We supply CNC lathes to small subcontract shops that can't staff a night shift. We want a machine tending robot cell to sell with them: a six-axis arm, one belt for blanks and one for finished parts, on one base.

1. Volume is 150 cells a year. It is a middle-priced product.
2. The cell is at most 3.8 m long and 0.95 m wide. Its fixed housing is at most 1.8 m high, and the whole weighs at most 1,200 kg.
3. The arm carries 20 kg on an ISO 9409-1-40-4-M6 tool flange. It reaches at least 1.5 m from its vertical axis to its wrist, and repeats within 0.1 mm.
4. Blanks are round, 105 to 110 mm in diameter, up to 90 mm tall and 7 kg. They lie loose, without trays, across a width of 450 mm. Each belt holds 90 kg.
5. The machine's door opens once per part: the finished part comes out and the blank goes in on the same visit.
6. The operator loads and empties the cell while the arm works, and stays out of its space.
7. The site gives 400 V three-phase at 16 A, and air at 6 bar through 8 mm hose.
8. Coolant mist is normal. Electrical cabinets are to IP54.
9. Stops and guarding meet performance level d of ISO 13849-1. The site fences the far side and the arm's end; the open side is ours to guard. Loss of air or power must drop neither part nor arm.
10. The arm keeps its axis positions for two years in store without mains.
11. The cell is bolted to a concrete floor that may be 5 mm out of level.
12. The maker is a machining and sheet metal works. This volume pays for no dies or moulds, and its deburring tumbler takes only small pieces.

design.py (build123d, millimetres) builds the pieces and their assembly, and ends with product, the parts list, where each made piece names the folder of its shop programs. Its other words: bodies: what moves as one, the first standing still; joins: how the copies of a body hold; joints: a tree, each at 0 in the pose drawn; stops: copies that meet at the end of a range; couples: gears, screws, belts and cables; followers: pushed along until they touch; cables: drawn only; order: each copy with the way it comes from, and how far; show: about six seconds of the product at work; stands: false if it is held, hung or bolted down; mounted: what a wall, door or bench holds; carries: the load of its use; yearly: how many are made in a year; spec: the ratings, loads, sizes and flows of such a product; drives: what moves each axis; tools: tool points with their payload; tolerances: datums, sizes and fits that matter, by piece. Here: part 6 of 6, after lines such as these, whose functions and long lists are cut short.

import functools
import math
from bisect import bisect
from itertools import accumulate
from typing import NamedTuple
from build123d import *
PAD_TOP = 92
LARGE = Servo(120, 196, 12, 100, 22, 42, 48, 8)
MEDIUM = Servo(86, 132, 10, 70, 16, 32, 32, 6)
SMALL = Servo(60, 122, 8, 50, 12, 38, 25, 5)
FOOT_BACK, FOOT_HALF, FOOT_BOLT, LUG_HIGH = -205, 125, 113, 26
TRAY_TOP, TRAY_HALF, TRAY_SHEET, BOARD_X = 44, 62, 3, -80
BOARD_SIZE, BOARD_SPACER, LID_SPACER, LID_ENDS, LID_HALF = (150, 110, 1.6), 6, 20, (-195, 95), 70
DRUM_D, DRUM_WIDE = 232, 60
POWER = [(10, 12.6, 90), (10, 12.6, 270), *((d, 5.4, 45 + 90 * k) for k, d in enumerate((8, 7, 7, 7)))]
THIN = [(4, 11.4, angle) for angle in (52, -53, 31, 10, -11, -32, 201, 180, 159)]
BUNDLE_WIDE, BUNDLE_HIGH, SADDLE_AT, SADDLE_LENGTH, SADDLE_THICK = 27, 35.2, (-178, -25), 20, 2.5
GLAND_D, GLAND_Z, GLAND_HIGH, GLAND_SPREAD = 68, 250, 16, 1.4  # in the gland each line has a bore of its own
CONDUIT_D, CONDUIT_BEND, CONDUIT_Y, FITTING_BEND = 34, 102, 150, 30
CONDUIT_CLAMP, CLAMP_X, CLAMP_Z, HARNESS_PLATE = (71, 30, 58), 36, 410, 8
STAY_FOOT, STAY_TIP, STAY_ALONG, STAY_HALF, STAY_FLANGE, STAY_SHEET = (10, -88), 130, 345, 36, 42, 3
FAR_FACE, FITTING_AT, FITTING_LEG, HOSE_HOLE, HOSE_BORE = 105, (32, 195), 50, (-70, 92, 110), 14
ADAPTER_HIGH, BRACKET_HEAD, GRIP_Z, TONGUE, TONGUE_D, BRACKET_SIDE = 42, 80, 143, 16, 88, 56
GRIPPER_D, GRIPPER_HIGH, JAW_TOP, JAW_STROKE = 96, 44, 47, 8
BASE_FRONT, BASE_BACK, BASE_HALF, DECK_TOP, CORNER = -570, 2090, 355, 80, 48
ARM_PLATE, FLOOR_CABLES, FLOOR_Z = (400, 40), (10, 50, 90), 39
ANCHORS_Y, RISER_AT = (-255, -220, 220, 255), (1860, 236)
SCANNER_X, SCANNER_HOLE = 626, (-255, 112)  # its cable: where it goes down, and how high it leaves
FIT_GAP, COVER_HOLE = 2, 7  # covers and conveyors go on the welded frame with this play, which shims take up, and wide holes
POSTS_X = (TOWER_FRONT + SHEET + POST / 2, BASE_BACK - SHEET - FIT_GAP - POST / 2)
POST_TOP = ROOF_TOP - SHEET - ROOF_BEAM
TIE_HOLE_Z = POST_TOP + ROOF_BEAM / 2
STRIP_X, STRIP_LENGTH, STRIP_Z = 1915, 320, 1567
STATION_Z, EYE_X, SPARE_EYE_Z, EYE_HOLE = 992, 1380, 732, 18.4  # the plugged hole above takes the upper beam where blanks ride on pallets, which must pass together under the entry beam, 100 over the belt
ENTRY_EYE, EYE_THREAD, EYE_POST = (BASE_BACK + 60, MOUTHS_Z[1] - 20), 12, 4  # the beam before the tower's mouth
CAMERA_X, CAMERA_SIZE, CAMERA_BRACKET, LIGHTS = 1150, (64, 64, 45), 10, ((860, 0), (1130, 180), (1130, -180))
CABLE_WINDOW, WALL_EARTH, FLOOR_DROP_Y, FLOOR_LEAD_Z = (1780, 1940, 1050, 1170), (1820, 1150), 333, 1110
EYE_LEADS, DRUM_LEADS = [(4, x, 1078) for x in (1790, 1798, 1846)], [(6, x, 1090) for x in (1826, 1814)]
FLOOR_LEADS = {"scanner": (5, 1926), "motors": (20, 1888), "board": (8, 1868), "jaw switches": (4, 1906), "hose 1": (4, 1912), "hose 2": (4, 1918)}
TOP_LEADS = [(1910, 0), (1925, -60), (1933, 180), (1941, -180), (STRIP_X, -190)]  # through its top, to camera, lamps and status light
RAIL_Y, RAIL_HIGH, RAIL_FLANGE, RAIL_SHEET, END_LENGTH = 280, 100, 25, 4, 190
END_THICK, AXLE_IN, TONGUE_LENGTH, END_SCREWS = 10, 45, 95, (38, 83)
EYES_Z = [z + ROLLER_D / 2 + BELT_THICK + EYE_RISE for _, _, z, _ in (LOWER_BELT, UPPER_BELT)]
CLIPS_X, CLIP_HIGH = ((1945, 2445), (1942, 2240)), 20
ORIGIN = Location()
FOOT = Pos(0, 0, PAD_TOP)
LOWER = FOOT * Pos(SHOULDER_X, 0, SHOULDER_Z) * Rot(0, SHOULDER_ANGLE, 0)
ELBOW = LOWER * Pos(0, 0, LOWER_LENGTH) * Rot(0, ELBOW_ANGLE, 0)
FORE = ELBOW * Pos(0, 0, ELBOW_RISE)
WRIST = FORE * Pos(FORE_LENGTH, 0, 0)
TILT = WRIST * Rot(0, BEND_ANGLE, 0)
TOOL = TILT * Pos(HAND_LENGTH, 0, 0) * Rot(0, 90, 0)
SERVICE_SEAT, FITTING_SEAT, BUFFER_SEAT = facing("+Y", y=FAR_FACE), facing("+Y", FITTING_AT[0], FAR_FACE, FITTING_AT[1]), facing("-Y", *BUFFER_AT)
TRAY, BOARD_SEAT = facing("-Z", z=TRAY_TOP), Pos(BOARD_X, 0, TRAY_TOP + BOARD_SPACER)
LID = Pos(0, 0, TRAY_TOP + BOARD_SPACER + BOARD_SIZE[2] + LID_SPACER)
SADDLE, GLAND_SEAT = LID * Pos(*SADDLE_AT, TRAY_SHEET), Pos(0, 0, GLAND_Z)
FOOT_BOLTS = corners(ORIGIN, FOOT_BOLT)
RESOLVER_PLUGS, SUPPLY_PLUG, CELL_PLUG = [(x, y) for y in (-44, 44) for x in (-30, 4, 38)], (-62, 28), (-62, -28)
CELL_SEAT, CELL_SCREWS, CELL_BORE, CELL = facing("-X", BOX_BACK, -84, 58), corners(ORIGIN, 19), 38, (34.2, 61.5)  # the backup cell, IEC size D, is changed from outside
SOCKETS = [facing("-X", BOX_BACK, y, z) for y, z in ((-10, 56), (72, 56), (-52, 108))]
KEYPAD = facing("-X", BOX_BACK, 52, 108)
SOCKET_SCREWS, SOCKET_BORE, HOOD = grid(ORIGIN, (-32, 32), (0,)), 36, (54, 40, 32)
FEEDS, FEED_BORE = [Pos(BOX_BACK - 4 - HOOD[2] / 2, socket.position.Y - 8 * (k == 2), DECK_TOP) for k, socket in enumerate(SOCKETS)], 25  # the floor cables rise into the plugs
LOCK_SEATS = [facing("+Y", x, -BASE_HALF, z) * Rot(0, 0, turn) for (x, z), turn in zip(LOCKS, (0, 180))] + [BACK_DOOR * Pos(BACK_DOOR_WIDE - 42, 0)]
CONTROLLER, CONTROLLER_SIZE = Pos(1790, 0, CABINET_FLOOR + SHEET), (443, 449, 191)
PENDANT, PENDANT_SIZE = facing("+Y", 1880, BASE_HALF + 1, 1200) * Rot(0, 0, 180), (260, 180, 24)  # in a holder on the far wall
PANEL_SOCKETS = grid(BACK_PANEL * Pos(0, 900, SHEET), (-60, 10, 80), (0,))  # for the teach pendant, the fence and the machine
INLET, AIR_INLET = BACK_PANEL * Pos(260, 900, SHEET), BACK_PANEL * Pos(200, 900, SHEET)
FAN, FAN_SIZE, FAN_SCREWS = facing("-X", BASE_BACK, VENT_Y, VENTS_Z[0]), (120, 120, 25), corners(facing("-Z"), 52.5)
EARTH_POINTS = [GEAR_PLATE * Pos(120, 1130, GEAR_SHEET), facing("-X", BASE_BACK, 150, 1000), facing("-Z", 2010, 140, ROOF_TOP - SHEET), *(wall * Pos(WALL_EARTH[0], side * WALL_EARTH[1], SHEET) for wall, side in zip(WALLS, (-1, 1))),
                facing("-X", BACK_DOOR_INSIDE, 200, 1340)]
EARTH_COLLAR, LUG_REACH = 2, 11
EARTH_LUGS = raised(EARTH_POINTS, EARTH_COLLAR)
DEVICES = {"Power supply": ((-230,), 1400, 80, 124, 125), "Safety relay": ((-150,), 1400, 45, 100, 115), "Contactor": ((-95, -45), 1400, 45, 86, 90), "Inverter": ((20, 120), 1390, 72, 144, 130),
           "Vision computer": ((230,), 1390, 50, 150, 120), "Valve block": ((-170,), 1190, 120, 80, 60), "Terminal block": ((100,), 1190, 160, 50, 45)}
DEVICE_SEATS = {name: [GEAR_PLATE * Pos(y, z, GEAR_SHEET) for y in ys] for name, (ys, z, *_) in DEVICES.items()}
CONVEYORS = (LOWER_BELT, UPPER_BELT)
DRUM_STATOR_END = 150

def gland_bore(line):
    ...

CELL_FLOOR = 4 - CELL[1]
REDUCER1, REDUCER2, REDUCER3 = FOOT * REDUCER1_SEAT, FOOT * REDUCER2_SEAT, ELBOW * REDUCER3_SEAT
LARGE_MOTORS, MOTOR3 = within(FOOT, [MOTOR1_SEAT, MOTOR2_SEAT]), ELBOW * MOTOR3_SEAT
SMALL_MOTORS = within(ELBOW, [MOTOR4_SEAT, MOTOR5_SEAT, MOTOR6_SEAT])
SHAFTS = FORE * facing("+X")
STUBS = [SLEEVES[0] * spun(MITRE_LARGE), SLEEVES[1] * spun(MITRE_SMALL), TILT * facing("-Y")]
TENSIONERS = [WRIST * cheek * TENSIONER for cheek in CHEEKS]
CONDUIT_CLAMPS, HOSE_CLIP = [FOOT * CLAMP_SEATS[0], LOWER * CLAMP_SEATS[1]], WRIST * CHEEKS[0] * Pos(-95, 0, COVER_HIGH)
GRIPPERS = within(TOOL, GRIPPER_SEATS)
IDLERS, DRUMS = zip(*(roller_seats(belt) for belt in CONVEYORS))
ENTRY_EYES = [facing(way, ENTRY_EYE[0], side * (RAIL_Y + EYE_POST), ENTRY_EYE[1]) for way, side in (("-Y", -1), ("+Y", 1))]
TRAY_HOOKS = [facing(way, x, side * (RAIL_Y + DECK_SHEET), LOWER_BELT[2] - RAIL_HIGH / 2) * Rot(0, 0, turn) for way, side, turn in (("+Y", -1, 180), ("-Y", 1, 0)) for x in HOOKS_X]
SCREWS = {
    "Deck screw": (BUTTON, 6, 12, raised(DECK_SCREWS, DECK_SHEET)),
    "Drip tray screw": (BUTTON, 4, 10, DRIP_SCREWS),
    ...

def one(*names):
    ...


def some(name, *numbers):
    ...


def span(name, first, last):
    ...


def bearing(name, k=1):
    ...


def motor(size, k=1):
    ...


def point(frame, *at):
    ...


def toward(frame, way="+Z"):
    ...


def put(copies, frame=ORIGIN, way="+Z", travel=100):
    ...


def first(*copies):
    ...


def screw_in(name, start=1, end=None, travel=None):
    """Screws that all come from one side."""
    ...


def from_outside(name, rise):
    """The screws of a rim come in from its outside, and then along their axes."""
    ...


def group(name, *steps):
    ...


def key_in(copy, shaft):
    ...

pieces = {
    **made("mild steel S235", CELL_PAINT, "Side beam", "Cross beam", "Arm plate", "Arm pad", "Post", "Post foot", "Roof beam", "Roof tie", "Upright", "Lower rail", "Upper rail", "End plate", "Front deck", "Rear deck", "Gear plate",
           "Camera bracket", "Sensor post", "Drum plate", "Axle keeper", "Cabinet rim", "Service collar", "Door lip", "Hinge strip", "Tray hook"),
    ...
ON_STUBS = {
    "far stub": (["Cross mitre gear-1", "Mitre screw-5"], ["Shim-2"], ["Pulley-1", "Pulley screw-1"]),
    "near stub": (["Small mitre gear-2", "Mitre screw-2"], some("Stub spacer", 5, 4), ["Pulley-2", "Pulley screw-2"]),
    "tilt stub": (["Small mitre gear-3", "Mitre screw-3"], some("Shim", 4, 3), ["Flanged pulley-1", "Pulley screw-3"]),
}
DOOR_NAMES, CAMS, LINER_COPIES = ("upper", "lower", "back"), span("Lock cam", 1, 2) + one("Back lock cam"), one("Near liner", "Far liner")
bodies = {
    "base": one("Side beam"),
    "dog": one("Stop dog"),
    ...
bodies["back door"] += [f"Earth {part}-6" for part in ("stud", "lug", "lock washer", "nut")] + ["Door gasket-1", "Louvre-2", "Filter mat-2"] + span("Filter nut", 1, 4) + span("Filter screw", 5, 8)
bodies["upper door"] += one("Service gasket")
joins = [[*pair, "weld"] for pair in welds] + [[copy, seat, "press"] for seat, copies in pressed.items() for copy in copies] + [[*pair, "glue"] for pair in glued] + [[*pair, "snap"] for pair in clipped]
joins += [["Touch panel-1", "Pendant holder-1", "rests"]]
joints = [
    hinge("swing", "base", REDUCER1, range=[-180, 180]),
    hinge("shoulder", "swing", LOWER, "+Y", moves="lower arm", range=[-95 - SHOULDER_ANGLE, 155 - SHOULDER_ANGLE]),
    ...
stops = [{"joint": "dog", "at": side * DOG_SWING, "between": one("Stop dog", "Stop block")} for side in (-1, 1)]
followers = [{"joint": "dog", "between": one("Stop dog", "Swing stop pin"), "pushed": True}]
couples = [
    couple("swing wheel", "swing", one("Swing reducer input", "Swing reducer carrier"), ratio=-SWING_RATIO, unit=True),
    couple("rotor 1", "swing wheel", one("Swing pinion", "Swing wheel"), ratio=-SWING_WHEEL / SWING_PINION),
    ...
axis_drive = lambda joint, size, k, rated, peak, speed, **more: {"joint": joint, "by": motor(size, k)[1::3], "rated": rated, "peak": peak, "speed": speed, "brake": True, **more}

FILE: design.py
drives = [
    axis_drive("swing", "Large", 1, 880, 2400, 175), axis_drive("shoulder", "Large", 2, 1160, 2900, 175), axis_drive("elbow", "Medium", 1, 412, 1030, 175),
    axis_drive("roll", "Small", 1, 58, 150, 360), axis_drive("bend", "Small", 2, 44, 96, 360, **{"with": "roll"}), axis_drive("turn", "Small", 3, 21, 44, 500, **{"with": "bend"}),
    *({"joint": f"jaw {k}", "by": [f"Gripper-{(k + 2) // 3}", f"Jaw-{k}"], "rated": 330, "peak": 330, "speed": 100} for k in range(1, 7)),
    *({"joint": f"{level} drum", "by": [f"Drum motor-{k}", f"Drum shell-{k}"], "rated": 15, "peak": 30, "speed": 320} for k, level in ((1, "lower"), (2, "upper"))),
]


def hub_on(copies, shaft, way, travel):
    """A keyed hub slides on, and its set screw follows."""
    hub, screw = copies
    name, _, k = screw.rpartition("-")
    return [put(hub, shaft, way, travel), screw_in(name, int(k), int(k))]


def stub_group(k, name, sleeve):
    seat, (gear, behind, _) = STUBS[k - 1], ON_STUBS[name]
    return group(name, first(sleeve), put(bearing("Stub bearing", 2 * k - 1), seat, "-Z", 30), *[put(bearing("Tilt bearing"), seat, "-Z", 30), put("Collar spacer-1", seat, "+Z", 50)] * (k == 3), put(f"Stub seal-{k}", seat, "+Z", 30),
                 put(f"Stub shaft-{k}", seat, "+Z", 80), put(bearing("Stub bearing", 2 * k), seat, "+Z", 40),
                 *(put(spacer, seat, "-Z", 40) for spacer in behind), key_in(f"Small key-{2 * k + 1}", seat), *hub_on(gear, seat, "-Z", 40))


def door_group(k, level, *steps):
    return group(f"{level} door", first(f"{level.capitalize()} door-1"), put([f"Hinge fixed leaf-{k}", f"Hinge moving leaf-{k}"], LOCK_SEATS[k - 1], travel=30), *steps)

def door_in(k, level):
    """A side door is hung from the inside and gets its stop, the back door from the outside; then the lock."""
    seat = LOCK_SEATS[k - 1]
    hung = [put("@back door", seat, "-Z", 60)] if level == "back" else [put(f"@{level} door", seat, travel=60), put(f"Door stop-{k}", seat, travel=40)]
    return [*hung, put([f"Lock-{k}", CAMS[k - 1]], seat, travel=30), put(f"Lock nut-{k}", seat, "-Z", 20)]


def filter_on(k):
    return [put([f"Louvre-{k}", f"Filter mat-{k}"], way="+X", travel=30), screw_in("Filter screw", 4 * k - 3, 4 * k)]


def conveyor_groups(k, level):
    idler = IDLERS[k - 1]
    return [group(f"{level} bed", first(f"{level.capitalize()} bed-1"), put(span("Cross bar", 4 * k - 3, 4 * k), way="-Z"), screw_in("Bed screw", 8 * k - 7, 8 * k), screw_in("Tension screw", 2 * k - 1, 2 * k)),
            group(f"{level} idler", first(f"Idler tube-{k}"), put(f"Idler hub-{2 * k - 1}", idler, "+Z", 40), put(f"Idler hub-{2 * k}", idler, "-Z", 40),
                  put(bearing("Idler bearing", 2 * k - 1), idler, "+Z", 30), put(f"Idler axle-{k}", idler, "-Z", 600), put(bearing("Idler bearing", 2 * k), idler, "-Z", 60),
                  put(f"Idler spacer-{2 * k - 1}", idler, "+Z", 40), put(f"Idler spacer-{2 * k}", idler, "-Z", 40))]


earth_stud = lambda k: put(f"Earth stud-{k}", EARTH_POINTS[k - 1], travel=20)
earth_point = lambda k: [put(f"Earth {part}-{k}", EARTH_POINTS[k - 1], travel=25) for part in ("lug", "lock washer", "nut")]
oil_plugs = lambda start, end: [screw_in("Oil plug", k, k) for k in range(start, end + 1)]
inside = lambda copies, *path: {"put": copies, "path": list(path)}
order = [
    group("base frame", first("Side beam-1"), put(span("Cross beam", 1, 5), way="+Y"), put("Arm plate-1", way="+Y"), put("Side beam-2", way="+Y"), put("Arm pad-1"), put(span("Levelling foot", 1, 12), way="-Z"),
          put(span("Foot lock screw", 1, 12), travel=40)),
    group("rear deck", first("Rear deck-1"), put(span("Clinch nut", 1, 2), way="+Y", travel=20)),
    first("@base frame"), put("Front deck-1"), put("@rear deck"), screw_in("Deck screw"), put(span("Deck cap", 1, 12) + span("Feed grommet", 1, 3) + one("Deck grommet", "Grommet"), travel=20), put(span("Foot dowel", 1, 2), travel=30),
    group("gear plate", first("Gear plate-1"), earth_stud(1)),
    group("tower frame", first("Roof beam-1"), put(span("Roof tie", 1, 3), way="+Y"), put("Roof beam-2", way="+Y"), put("Camera bracket-1", way="-X"), put(span("Post", 1, 4), way="-Z"), put(span("Post foot", 1, 4), way="-Z"),
          inside(["Near liner-1"], [0, 100, 0], [900, 0, 0]), inside(["Far liner-1"], [0, -100, 0], [900, 0, 0]), put("Service collar-1", way="-Y"),
          *(put(sheet, way="+X", travel=700) for sheet in one("Cabinet front", "Cabinet floor", "Cabinet top")), put("@gear plate", way="+X", travel=400), put("Cabinet rim-1", way="+X", travel=30)),
    put("@tower frame", travel=300), screw_in("Tower bolt"), put(span("Light sensor", 1, 2), way="-Y", travel=50), put(span("Light sensor", 3, 4), way="+Y", travel=50),
    put(span("Sensor nut", 1, 2) + span("Cable bush", 5, 6), way="+Y", travel=60), put(span("Sensor nut", 3, 4), way="-Y", travel=30), put(span("Cable bush", 1, 4), way="+X", travel=60), *earth_point(1),
    put(one("Near cable entry", "Far cable entry", "Liner cap"), way="+Y", travel=30), put("Liner cap-2", way="-Y", travel=30), put(span("Top grommet", 1, 5) + one("Earth grommet"), travel=20),
    put([f"{name}-{k + 1}" for name, seats in DEVICE_SEATS.items() for k in range(len(seats))], way="+X", travel=400), screw_in("Device screw"), inside(["Controller-1"], [0, 0, 25], [550, 0, 0]), screw_in("Controller screw"),
    *conveyor_groups(1, "lower"), *conveyor_groups(2, "upper"),
    *(group(f"{side} side", first(f"Lower rail-{k}"), put(span("Weld nut", 2 * k - 1, 2 * k), way=way, travel=40), put(span("Upright", 2 * k - 1, 2 * k)), put(f"Upper rail-{k}"), put(f"Sensor post-{k}", ENTRY_EYES[k - 1], travel=20),
             put(span("Tray hook", 3 * k - 2, 3 * k), TRAY_HOOKS[3 * k - 3], "-Z", 40))
      for k, side, way in ((1, "near", "+Y"), (2, "far", "-Y"))),
    group("conveyors", first("@near side"), put("@lower bed", way="+Y"), put("@upper bed", way="+Y"), screw_in("Rail screw", 1, 16), put("@far side", way="+Y"), screw_in("Rail screw", 17),
          put(span("End plate", 1, 4), way="-X", travel=300), put(span("Drum plate", 1, 4), way="+X", travel=300), screw_in("End plate screw", 1, 8), screw_in("End plate screw", 9),
          put(span("Nip guard", 1, 4), way="-X", travel=200), put(span("Nip guard", 5, 8), way="+X", travel=200),
          *(inside(span("Guard screw", k, k + 3), [30 * v for v in toward(SCREWS["Guard screw"][3][k])], [x, 0, 0]) for k, x in ((1, -200), (5, 200), (9, -200), (13, 200))),
          put("@lower idler", way="-X"), put("@upper idler", way="-X"), *(put([f"Drum motor-{k}", f"Drum shell-{k}"], way="+X") for k in (1, 2)), screw_in("Axle screw"),
          put(span("Axle keeper", 1, 2), way="+Y", travel=20), screw_in("Keeper screw", 1, 4), put(span("Axle keeper", 3, 4), way="-Y", travel=20), screw_in("Keeper screw", 5),
          put(span("Cable clip", 1, 4), way="+Y", travel=30), {"put": one("Lower belt", "Upper belt"), "in_place": "threaded"}),
    put("@conveyors", way="-X", travel=2000), *(step for name in ("Rail spacer", "Rail shim") for step in (put(some(name, 1, 3), way="-X"), inside(some(name, 2, 4), [0, 0, -70], [200, 0, 0]))),
    screw_in("Mounting screw", 1, 2, 90), screw_in("Mounting screw", 3, 4, 90), put("Pedestal-1", way="-Y", travel=600), screw_in("Pedestal bolt"),
    *(put(f"{name}-{k}", eye, way, 30) for k, eye in enumerate(ENTRY_EYES, 5) for name, way in (("Light sensor", "+Z"), ("Sensor nut", "-Z"))),
    put("Camera-1", way="-Z"), screw_in("Camera screw"), put("Lens-1", way="-Z", travel=30),
    group("ceiling", first("Ceiling-1"), put(span("Lamp", 1, 3)), screw_in("Lamp screw")),
    inside(["@ceiling"], [0, 0, -100], [-900, 0, 0]), screw_in("Ceiling screw"),
    door_group(1, "upper", put("Service gasket-1", way="+Y", travel=30)), door_group(2, "lower"),
    door_group(3, "back", earth_stud(6), put(span("Filter nut", 1, 4) + one("Door gasket"), way="-X", travel=30), *filter_on(2)),
    group("near wall", first("Near wall-1"), earth_stud(4), *door_in(1, "upper"), *door_in(2, "lower"), *earth_point(4)),
    group("far wall", first("Far wall-1"), put("Pendant holder-1", way="+Y", travel=30), earth_stud(5), *earth_point(5)),
    put("@near wall", way="-Y"), put("@far wall", way="+Y"), put(span("Wall shim", 1, 4), way="+Y", travel=36), put(span("Wall shim", 5, 8), way="-Y", travel=36),
    group("back panel", first("Back panel-1"), earth_stud(2), put(one("Door lip", "Hinge strip"), way="+X", travel=30), put("Mouth apron-1", way="-Z", travel=30), *door_in(3, "back"),
          put(one("Main switch", "Mains gland", "Air inlet") + span("Panel socket", 1, 3), way="+X"), screw_in("Panel screw"),
          put(span("Gland nut", 1, 4) + one("Inlet nut", "Fan", "Panel gasket"), way="-X"), *filter_on(1), *earth_point(2), *earth_point(6)),
    put("@back panel", way="+X"), put("Gap guard-1", way="+X"), inside(["Mouth guard-1"], [10, 0, -40], [0, -800, 0]),
    *(screw_in("Wall screw", 4 * k + 1, 4 * k + 4) for k in range(4)),     group("drip tray", first("Drip tray-1"), put("Tray nut-1", way="+Y", travel=20), put("Tray nut-2", way="-Y", travel=20)),
    put("@drip tray", way="+X", travel=1900), put(span("Wall shim", 9, 10), way="+X", travel=40), screw_in("Drip tray screw", 1, 1), screw_in("Drip tray screw", 2, 2), put(one("Button station", "Wall cap"), way="-Y"), screw_in("Station screw"),
    group("roof", first("Roof-1"), earth_stud(3), *earth_point(3)),
    put("@roof"), screw_in("Roof screw"), put("Status light-1", way="-Y"), put("Touch panel-1", travel=120),
    # The wrist is built on the bench.
    stub_group(1, "far stub", "Cross sleeve-1"), stub_group(2, "near stub", "Cross sleeve-2"), stub_group(3, "tilt stub", "Trunnion-1"),
    group("tilt housing", first("Tilt housing-1"), put("Tilt dowel-1", TILT, "+Y", 20)), group("tool flange", first("Tool flange-1"), put("Flange dowel-1", TOOL, "-Z", 20)),
    group("turn drive", first(*one("Turn reducer case", "Turn reducer output", "Turn wave generator")), *hub_on(bodies["turn generator"][1:], TILT, "-X", 30)),
    group("inner shaft", first("Inner shaft-1"), key_in("Small key-2", SHAFTS), *hub_on(one("Small mitre gear", "Mitre screw"), SHAFTS, "+Z", 80)),
    group("wrist pilot", first("Wrist pilot-1"), put("Pilot seal-1", SHAFTS, "+Z", 40), put(bearing("Outer shaft front bearing"), SHAFTS, "+Z", 30)),
    group("outer shaft", first("Outer shaft-1"), put("Shaft bush-1", SHAFTS, "+Z", 280), put("@wrist pilot", SHAFTS, "+Z", 120), put("Shaft gear spacer-1", SHAFTS, "+Z", 40), key_in("Large key-2", SHAFTS),
          *hub_on(["Shaft mitre gear-1", "Mitre screw-6"], SHAFTS, "+Z", 40)),
    # The roll wheel is pressed into the rear bearing against a sleeve through the open bore; the front bearing follows, pressed on both rings at once.
    group("gear case", first("Gear case-1"), put("Roll circlip-1", SHAFTS, "-Z", 90), put("Roll circlip-2", SHAFTS, "+Z", 50), put(bearing("Roll bearing", 1), SHAFTS, "-Z", 80), put("Roll wheel-1", SHAFTS, "-Z", 130),
          put(bearing("Roll bearing", 2), SHAFTS, "+Z", 50), put("Hub seal-1", SHAFTS, "+Z", 30), put("Seal ring-1", SHAFTS, "+Z", 30), put("Hub O-ring-1", SHAFTS, "+Z", 30), put("Roll seal-1", SHAFTS, "+Z", 30),
          put("Buffer pin-1", way="-Y", travel=50), put("Buffer-1", way="-Y", travel=60), *oil_plugs(5, 6)),
    group("motor plate", first("Motor plate-1"), put(span("Plate dowel", 1, 2), SHAFTS, "+Z", 30)),
    group("roll drive", first(*one("Gearhead case", "Gearhead sun", "Gearhead output")), put("Small O-ring-1", SHAFTS, "+Z", 70), put("Roll pinion-1", SHAFTS, "+Z", 35), screw_in("Roll pinion screw")),
    *(group(f"motor {k + 3}", first(*motor("Small", k)), put(f"Small O-ring-{k}", SHAFTS, "+Z", 50), *hub_on(bodies[f"rotor {k + 3}"][1:], SHAFTS, "+Z", 40)) for k in (2, 3)),
    group("forearm", first("Wrist body-1"), put("@inner shaft", SHAFTS, "-Z", 170), put(bearing("Inner shaft front bearing"), SHAFTS, "+Z", 180), put("Inner circlip-1", SHAFTS, "+Z", 180), put("Sealing cap-1", SHAFTS, "+Z", 180),
          put("@tilt housing", SHAFTS, "+Z", 130), put(one("Bend reducer case", "Bend reducer output", "Bend wave generator"), WRIST, "+Y", 50), screw_in("Bend reducer screw"), screw_in("Tilt screw", travel=110),
          put("@tilt stub", WRIST, "-Y", 70), put("@near stub", WRIST, "-Y", 70), put("@far stub", WRIST, "+Y", 70), screw_in("Sleeve screw", 1, 4), screw_in("Sleeve screw", 5),
          put("@turn drive", TOOL, "+Z", 80), screw_in("Turn reducer screw"), put("@tool flange", TOOL, "+Z", 30), screw_in("Flange screw"),
          *(step for k, (stub, (*_, pulley)) in enumerate(zip(STUBS, ON_STUBS.values()), 1) for step in (put(f"Stub spacer-{k}", stub, "+Z", 30), key_in(f"Small key-{2 * k + 2}", stub), *hub_on(pulley, stub, "+Z", 30))),
          *hub_on(bodies["bend generator"][1:], WRIST, "+Y", 30), {"put": span("Wrist belt", 1, 2), "in_place": "threaded"},
          *(step for k, stud in enumerate(TENSIONERS, 1) for step in (put([f"Tensioner stud-{k}", f"Tensioner roller-{k}"], stud, "+Y", 50), screw_in("Tensioner screw", k, k))),
          put("Wrist cover-1", WRIST, "+Y", 50), put("Wrist cover-2", WRIST, "-Y", 50), screw_in("Cheek screw", 1, 5, 45), screw_in("Cheek screw", 6, 10, 45), put("Hose clip-1", HOSE_CLIP, travel=20), *oil_plugs(7, 8),
          put("@outer shaft", SHAFTS, "-Z", 600), put("Forearm-1", SHAFTS, "-Z", 500), *from_outside("Wrist screw", 36), put("@gear case", SHAFTS, "-Z", 150), screw_in("Roll screw", travel=150),
          put(bearing("Outer shaft rear bearing"), SHAFTS, "-Z", 70), put("Shaft gear spacer-2", SHAFTS, "-Z", 60),
          inside(["Large key-1"], [4 * v for v in toward(SHAFTS, "+X")], [40 * v for v in toward(SHAFTS, "-Z")]), put("Shaft gear-1", SHAFTS, "-Z", 50),
          put("Outer circlip-1", SHAFTS, "-Z", 40), put("Shaft seal-1", SHAFTS, "-Z", 40), key_in("Small key-1", SHAFTS), *hub_on(["Motor gear-3", "Motor gear screw-3"], SHAFTS, "-Z", 40),
          put("Shim-1", SHAFTS, "-Z", 20), put(bearing("Inner shaft bearing"), SHAFTS, "-Z", 20), put("@motor plate", SHAFTS, "-Z", 40),
          put("@roll drive", SHAFTS, "-Z", 80), screw_in("Gearhead screw"), put(motor("Small", 1), SHAFTS, "-Z", 60), put("@motor 5", SHAFTS, "-Z", 60), put("@motor 6", SHAFTS, "-Z", 60), screw_in("Small motor screw")),
    group("elbow drive", first(*one("Elbow reducer case", "Elbow reducer output", "Elbow reducer input")), put("Elbow O-ring-1", REDUCER3, "-Z", 60), *(screw_in("Elbow oil plug", k, k) for k in (1, 2))),
    group("motor 3", first(*motor("Medium")), put("Medium O-ring-1", MOTOR3, "+Z", 50)),
    group("elbow", first("Elbow housing-1"), put(["Grommet-3", "Conduit fitting-1"], way="+Y", travel=30), screw_in("Fitting screw"), put("@elbow drive", REDUCER3, "+Z", 80), screw_in("Elbow reducer screw")),
    group("swing reducer", first(*one("Swing reducer carrier", "Swing reducer case", "Swing reducer input")), put("Swing O-ring-1", travel=60), put("Swing wheel-1", travel=60), screw_in("Wheel screw")),
    group("swing frame", first("Swing frame-1"), put("Swing seal-1", way="-Z", travel=60), put("@swing reducer", way="-Z", travel=70), screw_in("Case screw", travel=90), put("Swing stop pin-1", way="-Z", travel=60),
          put("Harness gland-1", travel=30), inside(["Cable cowl-1"], [0, 0, 4], [0, -160, 0]), screw_in("Cowl screw")),
    group("lower arm", first("Lower arm-1"), put("Stop pin-1", way="+Y", travel=60), put("Shoulder buffer-1", way="+Y", travel=50)),
    group("harness stay", first("Harness stay-1"), put("Conduit clamp-2", way="+Y", travel=20), screw_in("Stay clamp screw"), put(span("Clamp nut", 1, 2), way="-Y", travel=16)),
    group("motor 1", first(*motor("Large", 1)), put("Motor O-ring-1", way="-Z", travel=60), put("Swing pinion-1", way="-Z", travel=40), screw_in("Swing pinion screw")),
    group("motor 2", first(*motor("Large", 2)), put("Motor O-ring-2", way="-Y", travel=60)),
    group("shoulder reducer", first(*one("Shoulder reducer case", "Shoulder reducer output", "Shoulder reducer input")), put("Shoulder O-ring-1", way="+Y", travel=70)),
    group("board tray", first("Board tray-1"), put(span("Board spacer", 1, 4), travel=20), put("Measuring board-1", travel=20), put(span("Lid spacer", 1, 4), travel=20),
          put("Board lid-1", travel=20), screw_in("Lid screw"), put("Harness saddle-1", travel=20), screw_in("Saddle screw")),
    group("connector box", first("Connector box-1"), put(span("Socket", 1, 3) + one("Brake keypad", "Cell holder"), way="-X", travel=80), screw_in("Socket screw"), screw_in("Holder screw")),
    # The stop block is screwed down first; its dowel holes are then reamed through block and foot together, so that both dowels bear the blow.
    group("arm", first("Foot-1"), put("Stop block-1", travel=40), screw_in("Block screw"), put(span("Block dowel", 1, 2), travel=50),
          put("Dog bush-1", travel=40), put("Stop dog-1", travel=40), put("Dog washer-1", travel=20), screw_in("Dog screw"),
          put("@swing frame", travel=50), put(span("Carrier washer", 1, 24), way="-Z", travel=150), screw_in("Carrier screw", travel=180),
          put("Bottom O-ring-1", way="-Z", travel=40), put("Bottom plate-1", way="-Z", travel=60), screw_in("Bottom screw"), put("@board tray", way="-X", travel=320), screw_in("Tray screw"),
          put("@connector box", way="-X"), screw_in("Box screw", travel=110), put("Backup cell-1", way="-X", travel=90), put("Cell cap-1", way="-X", travel=20),
          put("@motor 1", travel=380), screw_in("Swing motor screw"), put("@shoulder reducer", way="-Y", travel=200), screw_in("Shoulder reducer screw"), put("@motor 2", way="+Y", travel=150), screw_in("Large motor screw"),
          put("Harness plate-1", way="+Y", travel=30), screw_in("Harness plate screw"), put("Conduit clamp-1", way="+Y", travel=30), screw_in("Plate clamp screw"),
          *oil_plugs(1, 4), put("@lower arm", way="-Y", travel=160), screw_in("Shoulder screw", travel=150), put("Shoulder cap-1", way="-Y", travel=40), screw_in("Shoulder cap screw"),
          put("@elbow", way="+Y", travel=120), screw_in("Elbow screw", travel=100), put("Elbow cap-1", way="-Y", travel=40), screw_in("Elbow cap screw"),
          put("@motor 3", MOTOR3, "-Z", 180), screw_in("Medium motor screw", travel=180), put("Service cover-1", way="+Y", travel=20), screw_in("Service cover screw"),
          put("@harness stay", way="+Y", travel=30), put(span("Stay washer", 1, 2), way="+Y", travel=20), screw_in("Stay screw"),
          put("@forearm", SHAFTS, "+Z", 220), *from_outside("Gear case screw", 48), put("Rear cover-1", SHAFTS, "-Z", 60), put(span("Cover washer", 1, 8), SHAFTS, "-Z", 90), screw_in("Cover screw", travel=110)),
    put("@arm", travel=60), *(inside([f"{name}-{k}"], [0, 0, rise], [0, math.copysign(400, bolt.position.Y), 0]) for k, bolt in enumerate(FOOT_BOLTS, 1) for name, rise in (("Foot washer", 135), ("Foot bolt", 74))),
    put(span("Plug", 1, 3), way="-X", travel=40), screw_in("Plug screw"),
    *(group(f"gripper {k}", first(f"Gripper-{k}", *span("Jaw", 3 * k - 2, 3 * k)), put(span("Finger", 3 * k - 2, 3 * k), GRIPPERS[k - 1], "+Z", 30), screw_in("Finger screw", 6 * k - 5, 6 * k, 50)) for k in (1, 2)),
    group("adapter", first("Tool adapter-1"), put("Tool dowel-1", TOOL, "-Z", 30), put("Tool dowel-2", TOOL, "+Z", 30)),
    put("@adapter", TOOL, "+Z", 30), put("Gripper bracket-1", TOOL, "+Z", 30), screw_in("Tool screw", travel=210),
    put("@gripper 1", GRIPPERS[0], "+Z", 40), screw_in("Gripper screw", 1, 3, 100), put("@gripper 2", GRIPPERS[1], "+Z", 40), screw_in("Gripper screw", 4, 6, 100),
    group("scanner", first("Scanner bracket-1"), put("Grommet-2", way="+Y", travel=20), put(one("Scanner", "Scanner hood", "Scanner plug"), way="-Y"), screw_in("Scanner screw")),
    put("@scanner", way="-Y"), screw_in("Bracket screw"),
]


# ---------------------------------------------------------------- cables and hoses
def on(body, frame, *corners, bend=0):
    return [(body, (frame * Pos(*corner)).position, bend) for corner in corners]


def fixed(*corners, bend=0):
    return on("base", ORIGIN, *corners, bend=bend)


def cable(d, finish, *legs):
    """A run through corners (body, place, bend radius); one without a radius is rounded to 3.5 diameters. From one body to the next it hangs free."""
    run = [corner for leg in legs for corner in leg]
    ways = [(b[1] - a[1]).normalized() for a, b in zip(run, run[1:])]
    through = [(*run[0][:2], ways[0])]
    for (body, p, bend), u, v in zip(run[1:], ways, ways[1:]):
        half, radius = math.radians(u.get_angle(v)) / 2, bend or 3.5 * d
        if half < 0.02:
            through.append((body, p, u))
            continue
        back, sag = radius * math.tan(half), radius * (1 / math.cos(half) - 1)
        entry, middle = (body, p - u * back, u), (body, p + (v - u).normalized() * sag, (u + v).normalized())
        through += [entry] if half < 0.4 else [entry, middle] if body == through[-1][0] else [middle]
        through.append((body, p + v * back, v))
    through.append((*run[-1][:2], ways[-1]))
    return {"d": d, "finish": finish, "through": [[body, [round(x, 2) for x in p], [round(x, 4) for x in way]] for body, p, way in through]}


def strand(trunk, offset):
    """The corners of one cable of a bundle, which keeps its place (offset at the start) round the trunk."""
    ways = [(b[1] - a[1]).normalized() for a, b in zip(trunk, trunk[1:])]
    offset, corners = Vector(offset), []
    for (body, p, bend), u, v in zip(trunk, ways[:1] + ways, ways + ways[-1:]):
        mitre = (u + v).normalized()
        inward = offset.dot((v - u * u.dot(v)).normalized()) if bend and u != v else 0
        corners.append((body, p + offset - u * (offset.dot(mitre) / u.dot(mitre)), bend - inward))
        offset -= mitre * (2 * offset.dot(mitre))
    return corners


def around(line):
    """A line's place in the bundle, where that runs along +x."""
    _, r, angle = line
    return Vector(0, r * math.cos(math.radians(angle)), r * math.sin(math.radians(angle)))


def terminal(name, across=0, out=1910, k=0):
    """From a device's terminals straight out into the cabinet."""
    *_, length, depth = DEVICES[name]
    start = (DEVICE_SEATS[name][k] * Pos(across, 14 - length / 2, depth - 10)).position
    return fixed(tuple(start), (out, start.Y, start.Z))


def controller(x, y, z=1090):
    return fixed((x, y, CONTROLLER.position.Z + CONTROLLER_SIZE[2]), (x, y, z))


def through_top(x, y, z):
    """Straight up through a grommet in the cabinet's top."""
    return fixed((x, y, POST_TOP - 40), (x, y, z))


def tail(place, across=0, up=0, reach=30):
    """From the back of a socket into the connector box."""
    return on("base", Pos(0, across, up) * FOOT * place, (0, 0, -10), (0, 0, -10 - reach))


UNDER_LID = LID.position.Z - 4.5


def board_plug(x, y, *on_to):
    """From a plug of the board, and on under its lid through places (x, y) of the foot."""
    return on("base", FOOT * BOARD_SEAT, (x, y, BOARD_SIZE[2]), (x, y, UNDER_LID - BOARD_SEAT.position.Z), bend=15) + on("base", FOOT * Pos(0, 0, UNDER_LID), *on_to, bend=15)


def floor_run(lead, hole, dy=0, dz=0):
    """From the cabinet down the far wall, and forward through the cross beams."""
    x = FLOOR_LEADS[lead][1]
    y, riser = FLOOR_CABLES[hole] + dy, RISER_AT[0] + 0.7 * (x - 1892)
    return fixed((x, FLOOR_DROP_Y, FLOOR_LEAD_Z), (x, FLOOR_DROP_Y, 260), (riser, RISER_AT[1], 140), (riser, RISER_AT[1], FLOOR_Z + dz), (1700, y, FLOOR_Z + dz), (480, y, FLOOR_Z + dz))


def from_device(name, across, lead, y):
    """From a device's terminals to where its lead makes for the far wall."""
    x = FLOOR_LEADS[lead][1]
    return terminal(name, across, x) + fixed((x, y, FLOOR_LEAD_Z))


def into_plug(k, dy=0, dx=0):
    """Under the arm's plate, and up through the deck into the plug of a socket."""
    x, y, _ = FEEDS[k].position + Vector(dx, dy)
    return fixed((300, y, 14), (x, y, 14), (x, y, PAD_TOP + SOCKETS[k].position.Z - HOOD[1] / 2), bend=60)


# The harness is gripped by the saddle in the foot and by the gland in the swing frame. Between them it lies free in a slack loop and rises through the reducer's tube, 810 mm in all:
# half a turn of axis 1 twists it by 220 degrees a metre, and its lines are robot cable and hose made for 360. From the swing frame to the elbow it lies in a corrugated conduit on the far side, with a clamp on each link.
# The conduit's two free loops, 760 and 520 mm long, follow the whole ranges of shoulder and elbow, which ask for 690 and 500; nothing slides through a hole
CLAMP_Y = DRUM_WIDE + HARNESS_PLATE + CONDUIT_CLAMP[2] / 2
IN_FOOT, SADDLE_Y, SADDLE_ENTRY, LOOP_R, LOOP_BACK = FOOT * Pos(0, 0, SADDLE.position.Z + BUNDLE_HIGH / 2), SADDLE_AT[1], -210, 92, (-82, 76)
LOOP = ((SADDLE_ENTRY, SADDLE_Y, 0), (-125, SADDLE_Y, 60), (-20, -LOOP_R, 80), (LOOP_R, -LOOP_R, 88), (LOOP_R, LOOP_BACK[1], 76), (*LOOP_BACK, 37), (LOOP_BACK[0], 0, 37), (0, 0, 44))  # corners and their radii
TO_GLAND = tail(SOCKETS[0], reach=21) + [corner for x, y, bend in LOOP for corner in on("base", IN_FOOT, (x, y, 0), bend=bend)] + on("base", IN_FOOT, (0, 0, 50))
RESOLVER_LANES = (-2, 10, 4, 23, 19, 15)  # under the lid, back to the saddle
CONDUIT = (on("swing", FOOT, (CLAMP_X, CLAMP_Y, CLAMP_Z - 30)) + on("swing", FOOT, (CLAMP_X, CLAMP_Y, 530), bend=CONDUIT_BEND)
           + on("lower arm", LOWER, (220, CLAMP_Y, 6), (302, CONDUIT_Y, 217), (STAY_TIP, CONDUIT_Y, 283), (STAY_TIP, CONDUIT_Y, 445), (250, 340, 580), bend=CONDUIT_BEND)
           + on("elbow", ELBOW, (FITTING_AT[0], CONDUIT_Y, 30), bend=CONDUIT_BEND) + on("elbow", ELBOW, (FITTING_AT[0], CONDUIT_Y, FITTING_AT[1] - FITTING_LEG)))
HARNESS = (TO_GLAND + on("swing", FOOT, (0, 0, 305), (CLAMP_X, CLAMP_Y, 348), bend=40) + CONDUIT
           + on("elbow", ELBOW * FITTING_SEAT, (0, 0, CONDUIT_Y - FAR_FACE), bend=FITTING_BEND) + on("elbow", ELBOW * FITTING_SEAT, (0, 0, -42)))


def in_harness(line, to_elbow=True):
    """The corners of one line from socket 1 through its bore in the gland, and on to the elbow or out of the cowl."""
    run, bore = strand(HARNESS, around(line)), FOOT * GLAND_SEAT * gland_bore(line)
    onward = run[len(TO_GLAND):] if to_elbow else on("swing", bore, (0, 0, GLAND_HIGH + 38), bend=3 * line[0] + 2)
    return run[:len(TO_GLAND)] + on("swing", bore, (0, 0, 0), (0, 0, GLAND_HIGH)) + onward


def to_motor(k, line, across):
    """A cable's way from socket 1 to a motor, whose socket takes power and resolver side by side."""
    body, frame, seat, size, reach, corners = [
        ("swing", FOOT, LARGE_MOTORS[0], LARGE, 44, ((-222, 88, 420), (-70, 88, 390), (-28, 55, 335))),
        ("swing", FOOT, LARGE_MOTORS[1], LARGE, 47, ((33, 234, 340), (44, 120, 292))),
        ("elbow", ELBOW, MOTOR3, MEDIUM, 38, ((-91, 62, 176),)),
        ("elbow", ELBOW, SMALL_MOTORS[0], SMALL, 60, ((-128, 24, 100), (-128, 42, 186))),
        ("elbow", ELBOW, SMALL_MOTORS[1], SMALL, 32, ()),
        ("elbow", ELBOW, SMALL_MOTORS[2], SMALL, 45, ((-125, -46, 202), (-125, 46, 202))),
    ][k]
    bend = 3 * POWER[k][0] + 2
    back = on(body, seat, *((-size.side / 2 - 10 - out, 0, 22 - size.length) for out in (0, reach)), bend=bend) + on(body, frame, *corners, bend=bend)
    return in_harness(line, k > 1) + strand(back, across * Plane(seat).y_dir)[::-1]


# Along the forearm the hoses and the switch lead are coiled, so that they follow roll and turn; only their middle line is given
HOSE_RUN = (on("elbow", ELBOW, (HOSE_HOLE[0], 56, 196), (HOSE_HOLE[0], 56, HOSE_HOLE[2]), (HOSE_HOLE[0], 122, HOSE_HOLE[2]), (90, 122, HOSE_HOLE[2]), (205, 104, HOSE_HOLE[2]))
            + on("forearm", FORE, (480, 76, 0), (600, 84, 0)) + on("forearm", HOSE_CLIP, (-30, 0, CLIP_HIGH), (30, 0, CLIP_HIGH)) + on("forearm", FORE, (790, 112, -64)) + on("flange", TOOL, (-78, 66, 10)))


def to_gripper(k):
    """From socket 3 through the harness, and along the far side of the forearm."""
    return tail(SOCKETS[2], 0, 6 - 6 * k) + in_harness(THIN[6 + k])[2:] + strand(HOSE_RUN, (ELBOW * Rot(0, 0, 120 * k) * Pos(2.4, 0, 0)).position - ELBOW.position)


GREY, BLACK, BLUE, EARTH = "#c8c8c8 rubber", "black rubber", "#b8c4d0 plastic", "#9cc030 plastic"

# Mains, 400 V three-phase 16 A: gland, main switch, fused terminal block. From there the 24 V 20 A supply, and through two contactors in series the controller's drives and both inverters.
# Earth: from the terminal block's bar a wire to the frame and to each panel of the cabinet; arm and drum motors have a core in their cables.
# Controller: six drives (motors 1 and 2 take 14 A at peak, 3 takes 7 A, 4 to 6 take 3 A) and six 24 V brake outputs. A floor cable of 27 cores of 1.5 mm2 plugs into socket 1.
# From its back a cable goes to each motor: 4 x 1.5 mm2 to motors 1 and 2, 4 x 0.75 to motor 3, 4 x 0.5 to the others, each with a pair for the brake.
# Brakes: their 24 V passes an auxiliary contact of each contactor. The keypad has a core of 24 V that is never cut, and feeds a brake straight through its button, so the arm can be freed with the drives off.
# Resolvers: a cable from each motor to the measuring board, which has 24 V and its serial line from socket 2, and counts turns on the backup cell while the power is off:
# 3.6 V 17 Ah at 0.75 mA, over two years. The board reports the cell's voltage, and the pendant asks for a new one in time.
# Inverters, 1.2 A each: start, speed and safe torque off from the controller, and one cable to each drum motor.
# 24 V, each lead on a fused output of its own: fan, safety relay, vision computer (camera and three lamps), the controller's logic, and its inputs and outputs: valves, status light, light sensors, teach pendant, jaw switches (socket 3).
# Stop circuit, two channels throughout: stop button, scanner, fence, and through the controller the pendant's stop and enabling switch and the machine's stop, to the safety relay.
# It lets the drives brake, then takes their torque off and drops both contactors, whose mirror contacts must close before it resets. The logic stays on, and the brakes close by their springs.
# The scanner watches the open, near side. The far side and the arm's end stand against the site's fence; the cell doesn't start unless that fence's gate switch is plugged in and shut.
# Machine: door, chuck, cycle start and end, and the shared stop, by the third panel socket.
# The camera stops the upper belt when a blank is in reach. The beam before the tower's mouth stops it if a blank stands too high to go in; the two inside count blanks and finished parts.
# Air, 6 bar: inlet, valve block, and through socket 3 one hose to each gripper. Air opens the jaws and springs shut them, so a blank stays held if a hose or the power fails.
cables = [
    cable(12, BLACK, fixed((2400, 330, 6), (2190, 330, 6), (2190, 330, 760), (2190, 260, 900), (2030, 260, 900), (2030, 260, 994), (2092, 260, 994))),
    cable(10, BLACK, fixed((2092, 260, 1006), (2045, 260, 1006)), terminal("Terminal block", 66, 2045)[::-1]),
    cable(7, BLACK, terminal("Terminal block", -60), terminal("Power supply", -16)[::-1]),
    cable(10, BLACK, terminal("Terminal block", -30, 1930), terminal("Contactor", 11, 1930)[::-1]),
    cable(10, BLACK, terminal("Contactor", -11.5, 1985), terminal("Contactor", 11.5, 1985, 1)[::-1]),
    cable(10, BLACK, terminal("Contactor", -4, 1960, 1), controller(1960, -49)[:1]),
    cable(7, BLACK, terminal("Contactor", -13, 1890, 1), terminal("Inverter", -20, 1890)[::-1]),
    cable(7, BLACK, terminal("Inverter", -11, 1945), terminal("Inverter", -20, 1945, 1)[::-1]),
    *(cable(4, EARTH, terminal("Terminal block", across, out), on(body, place, (LUG_REACH, 0, reach), (LUG_REACH, 0, 11)))
      for place, body, (across, out, reach) in zip(EARTH_LUGS, ["base"] * 5 + ["back door"], ((20, 1810, 84), (48, 2028, 60), (40, 2021, 120), (-10, 1831, 80), (10, 1831, 80), (56, 2000, 88)))),
    cable(8, BLUE, on("base", AIR_INLET, (0, 0, -12), (0, 0, -44), (0, 175, -44)), terminal("Valve block", -48, 2048)[::-1]),
    cable(4, GREY, terminal("Power supply", -8, 2035), on("base", FAN, (0, 0, 55), (0, 0, FAN_SIZE[2]))),
    cable(5, GREY, terminal("Power supply", 0, 1870), terminal("Safety relay", -14, 1870)[::-1]),
    cable(5, GREY, terminal("Power supply", 8, 1975), terminal("Vision computer", -14, 1975)[::-1]),
    cable(5, GREY, terminal("Power supply", 16, 1945), controller(1945, -205)[:1]),
    *(cable(5, GREY, terminal("Safety relay", 14 - 5 * k, 1855 + 10 * k), terminal("Contactor", 4 * k, 1855 + 10 * k, k)[::-1]) for k in (0, 1)),
    cable(5, GREY, terminal("Safety relay", 4.5, 1900), controller(1900, -145.5)[:1]),
    cable(5, GREY, terminal("Safety relay", -9, 2060), fixed((2066, -250, STATION_Z), (POSTS_X[1], -BASE_HALF, STATION_Z))),
    cable(5, GREY, terminal("Safety relay", -4.5, 2025), on("base", PANEL_SOCKETS[1], (0, 0, -60), (0, 0, -12))),
    *(cable(7, GREY, controller(1980, socket.position.Y, 1073), on("base", socket, (0, 173, -52), (0, 0, -52), (0, 0, -12))) for socket in PANEL_SOCKETS[::2]),
    cable(7, BLACK, on("base", PENDANT, (-100, 90, 12), (-100, 120, 12), (-280, 120, 12), (-280, -160, 12)), on("base", PANEL_SOCKETS[0], (0, 140, 68), (0, 0, 68), (0, 0, 20))),  # without its coils
    cable(8, GREY, on("base", PANEL_SOCKETS[2], (0, 0, 20), (0, 0, 128)), fixed((2220, 350, 900), (2220, 350, 4), (2400, 350, 4))),
    cable(5, GREY, terminal("Vision computer", -7, 1880), controller(1880, 210)[:1]),
    *(cable(5, GREY, terminal("Inverter", 0, 1872, k), controller(1872, 20 + 100 * k)[:1]) for k in (0, 1)),
    cable(5, GREY, terminal("Valve block", -30, 1830), controller(1830, -200)[:1]),
    cable(5, GREY, controller(*TOP_LEADS[-1], STRIP_Z), fixed((STRIP_X, -BASE_HALF - FIT_GAP, STRIP_Z))),
    cable(5, GREY, terminal("Vision computer", 0, TOP_LEADS[0][0]), through_top(*TOP_LEADS[0], TIE_HOLE_Z), fixed((CAMERA_X + 32, 0, TIE_HOLE_Z))),
    *(cable(5, GREY, terminal("Vision computer", 6 + 4 * k, out), through_top(out, y, TIE_HOLE_Z), fixed((x, y, TIE_HOLE_Z), (x, y, POST_TOP + 16))) for k, ((x, _), (out, y)) in enumerate(zip(LIGHTS, TOP_LEADS[1:]))),
    *(cable(d, GREY, controller(x, 200 * side, z), fixed((x, 336 * side, z), (x - 120, 336 * side, 1040), (x - 120, 330 * side, eye), (EYE_X + 11, 330 * side, eye)))
      for side in (-1, 1) for (d, x, z), eye in zip(EYE_LEADS, EYES_Z[::-1])),
    *(cable(d, GREY, controller(x, 200 * side, z), fixed(*((u, side * v, w) for u, v, w in ((x, 336, z), (x, 336, 630), (1880, 296, 630), (2110, 296, 630), (2110, 296, ENTRY_EYE[1]), (ENTRY_EYE[0] - 11, 296, ENTRY_EYE[1])))))
      for side in (-1, 1) for d, x, z in EYE_LEADS[2:]),
    *(cable(d, BLACK, terminal("Inverter", 20, 1880, k), fixed((x, 240, high), (x, 336, high), (1800 - 14 * k, 336, z), (1850, RAIL_Y + CLIP_HIGH, z),
                                                                  (back - 4 * AXLE_IN, RAIL_Y + CLIP_HIGH, z), (back - AXLE_IN, RAIL_Y + 28, z), (back - AXLE_IN, DRUM_STATOR_END, z)))
      for k, ((_, back, z, _), (d, x, high)) in enumerate(zip(CONVEYORS, DRUM_LEADS))),
    cable(FLOOR_LEADS["scanner"][0], GREY, from_device("Safety relay", 0, "scanner", -110), floor_run("scanner", 0, -7)[:5],
          fixed((800, FLOOR_CABLES[0] - 7, FLOOR_Z), (SCANNER_X, SCANNER_HOLE[0], FLOOR_Z), (SCANNER_X, *SCANNER_HOLE), (SCANNER_X, -BASE_HALF - 4, SCANNER_HOLE[1]))),
    *(cable(FLOOR_LEADS[lead][0], BLACK, controller(FLOOR_LEADS[lead][1], 150 + 20 * k, FLOOR_LEAD_Z), floor_run(lead, *way), into_plug(k, 5 * (k == 2)))
      for k, (lead, way) in enumerate((("motors", (1,)), ("board", (2,)), ("jaw switches", (0, 8))))),
    *(cable(FLOOR_LEADS[hose][0], BLACK, from_device("Valve block", 34 - 14 * k, hose, -60), floor_run(hose, 0, 3 - 5 * k), into_plug(2, -5 * k)) for k, hose in enumerate(("hose 1", "hose 2"))),
    cable(5, GREY, board_plug(*SUPPLY_PLUG, (FOOT_BACK, SUPPLY_PLUG[1])), tail(SOCKETS[1], -5)[::-1]),
    cable(4, GREY, board_plug(*CELL_PLUG, (FOOT_BACK - 5, CELL_PLUG[1])), on("base", FOOT * CELL_SEAT, (0, 0, CELL_FLOOR - 17), (0, 0, CELL_FLOOR - 3), bend=13)),
    cable(6, GREY, tail(KEYPAD), tail(SOCKETS[0], 13)[::-1]),
    cable(CONDUIT_D, "#dcdcdc plastic", CONDUIT),
    *(cable(line[0], GREY, to_motor(k, line, 2)) for k, line in enumerate(POWER)),
    *(cable(4, GREY, board_plug(x, y, (BOARD_X + x - 28, lane), (SADDLE_ENTRY - 2, lane)), to_motor(k, THIN[k], -5)[2:]) for k, ((x, y), lane) in enumerate(zip(RESOLVER_PLUGS, RESOLVER_LANES))),
    *(cable(4, BLUE, to_gripper(k), on("flange", TOOL, (-78, 30 * (2 * k - 1), GRIP_Z), (-GRIPPER_D / 2, 30 * (2 * k - 1), GRIP_Z))) for k in (0, 1)),

    cable(4, GREY, to_gripper(2), on("flange", TOOL, (-74, 20, GRIP_Z - 8), (-GRIPPER_D / 2 + 1, 20, GRIP_Z - 8))),
    cable(4, GREY, on("flange", TOOL, *((x, y, GRIP_Z + 8) for x, y in ((1 - GRIPPER_D / 2, 20), (-66, 20), (-66, -20), (1 - GRIPPER_D / 2, -20))))),  # on to the other gripper's switch
]

# A blank is picked from the upper belt and exchanged in the machine; the finished part goes on the lower belt.
jaws = lambda k, at: {f"jaw {n}": at for n in range(3 * k - 2, 3 * k + 1)}
CARRY = {"swing": 0, "shoulder": 0, "elbow": 0, "roll": 0, "bend": -90}
show = [
    {"move": {"shoulder": 32, "elbow": -6, "bend": -116, "turn": 90, "upper drum": -360}, "seconds": 0.9},
    {"move": jaws(1, JAW_STROKE), "seconds": 0.2},
    {"move": CARRY, "seconds": 0.6},
    {"move": {"swing": -100, "shoulder": 35, "elbow": -30, "roll": 90, "bend": -130, **jaws(2, JAW_STROKE)}, "seconds": 1.1},
    {"move": {"turn": -90, **jaws(1, 0)}, "seconds": 0.6},
    {"move": CARRY, "seconds": 1.1},
    {"move": {"shoulder": 38, "elbow": 20, "bend": -148}, "seconds": 0.6},
    {"move": jaws(2, 0), "seconds": 0.2},
    {"move": {**CARRY, "bend": 0, "turn": 0, "lower drum": 360}, "seconds": 1.0},
]


product = {
    "name": "Machine tending cell with a six-axis arm and two belts",
    "yearly": 150,
    "pieces": pieces,
    "bodies": bodies,
    "joins": joins,
    "joints": joints,
    "stops": stops,
    "followers": followers,
    "couples": couples,
    "drives": drives,
    "tools": [{"on": "Tool flange-1", "at": point(TOOL), "payload_kg": 20}],
    "cables": cables,
    "order": order,
    "tolerances": {"together": [["Stop block", "Foot"]]},
    "show": show,
    "carries": [{"on": ["Lower bed-1"], "newtons": 1000}, {"on": ["Upper bed-1"], "newtons": 1000}],
    # An M10 anchor through each foot holds the cell to the floor; the anchors belong to the building
    "stands": False,
    "mounted": span("Levelling foot", 1, 12),
    "spec": {"grams": 272000 + 748000, "volts": 400, "watts": 4500, "mates": [["Tool flange-1", "PCD 40"]]},
}
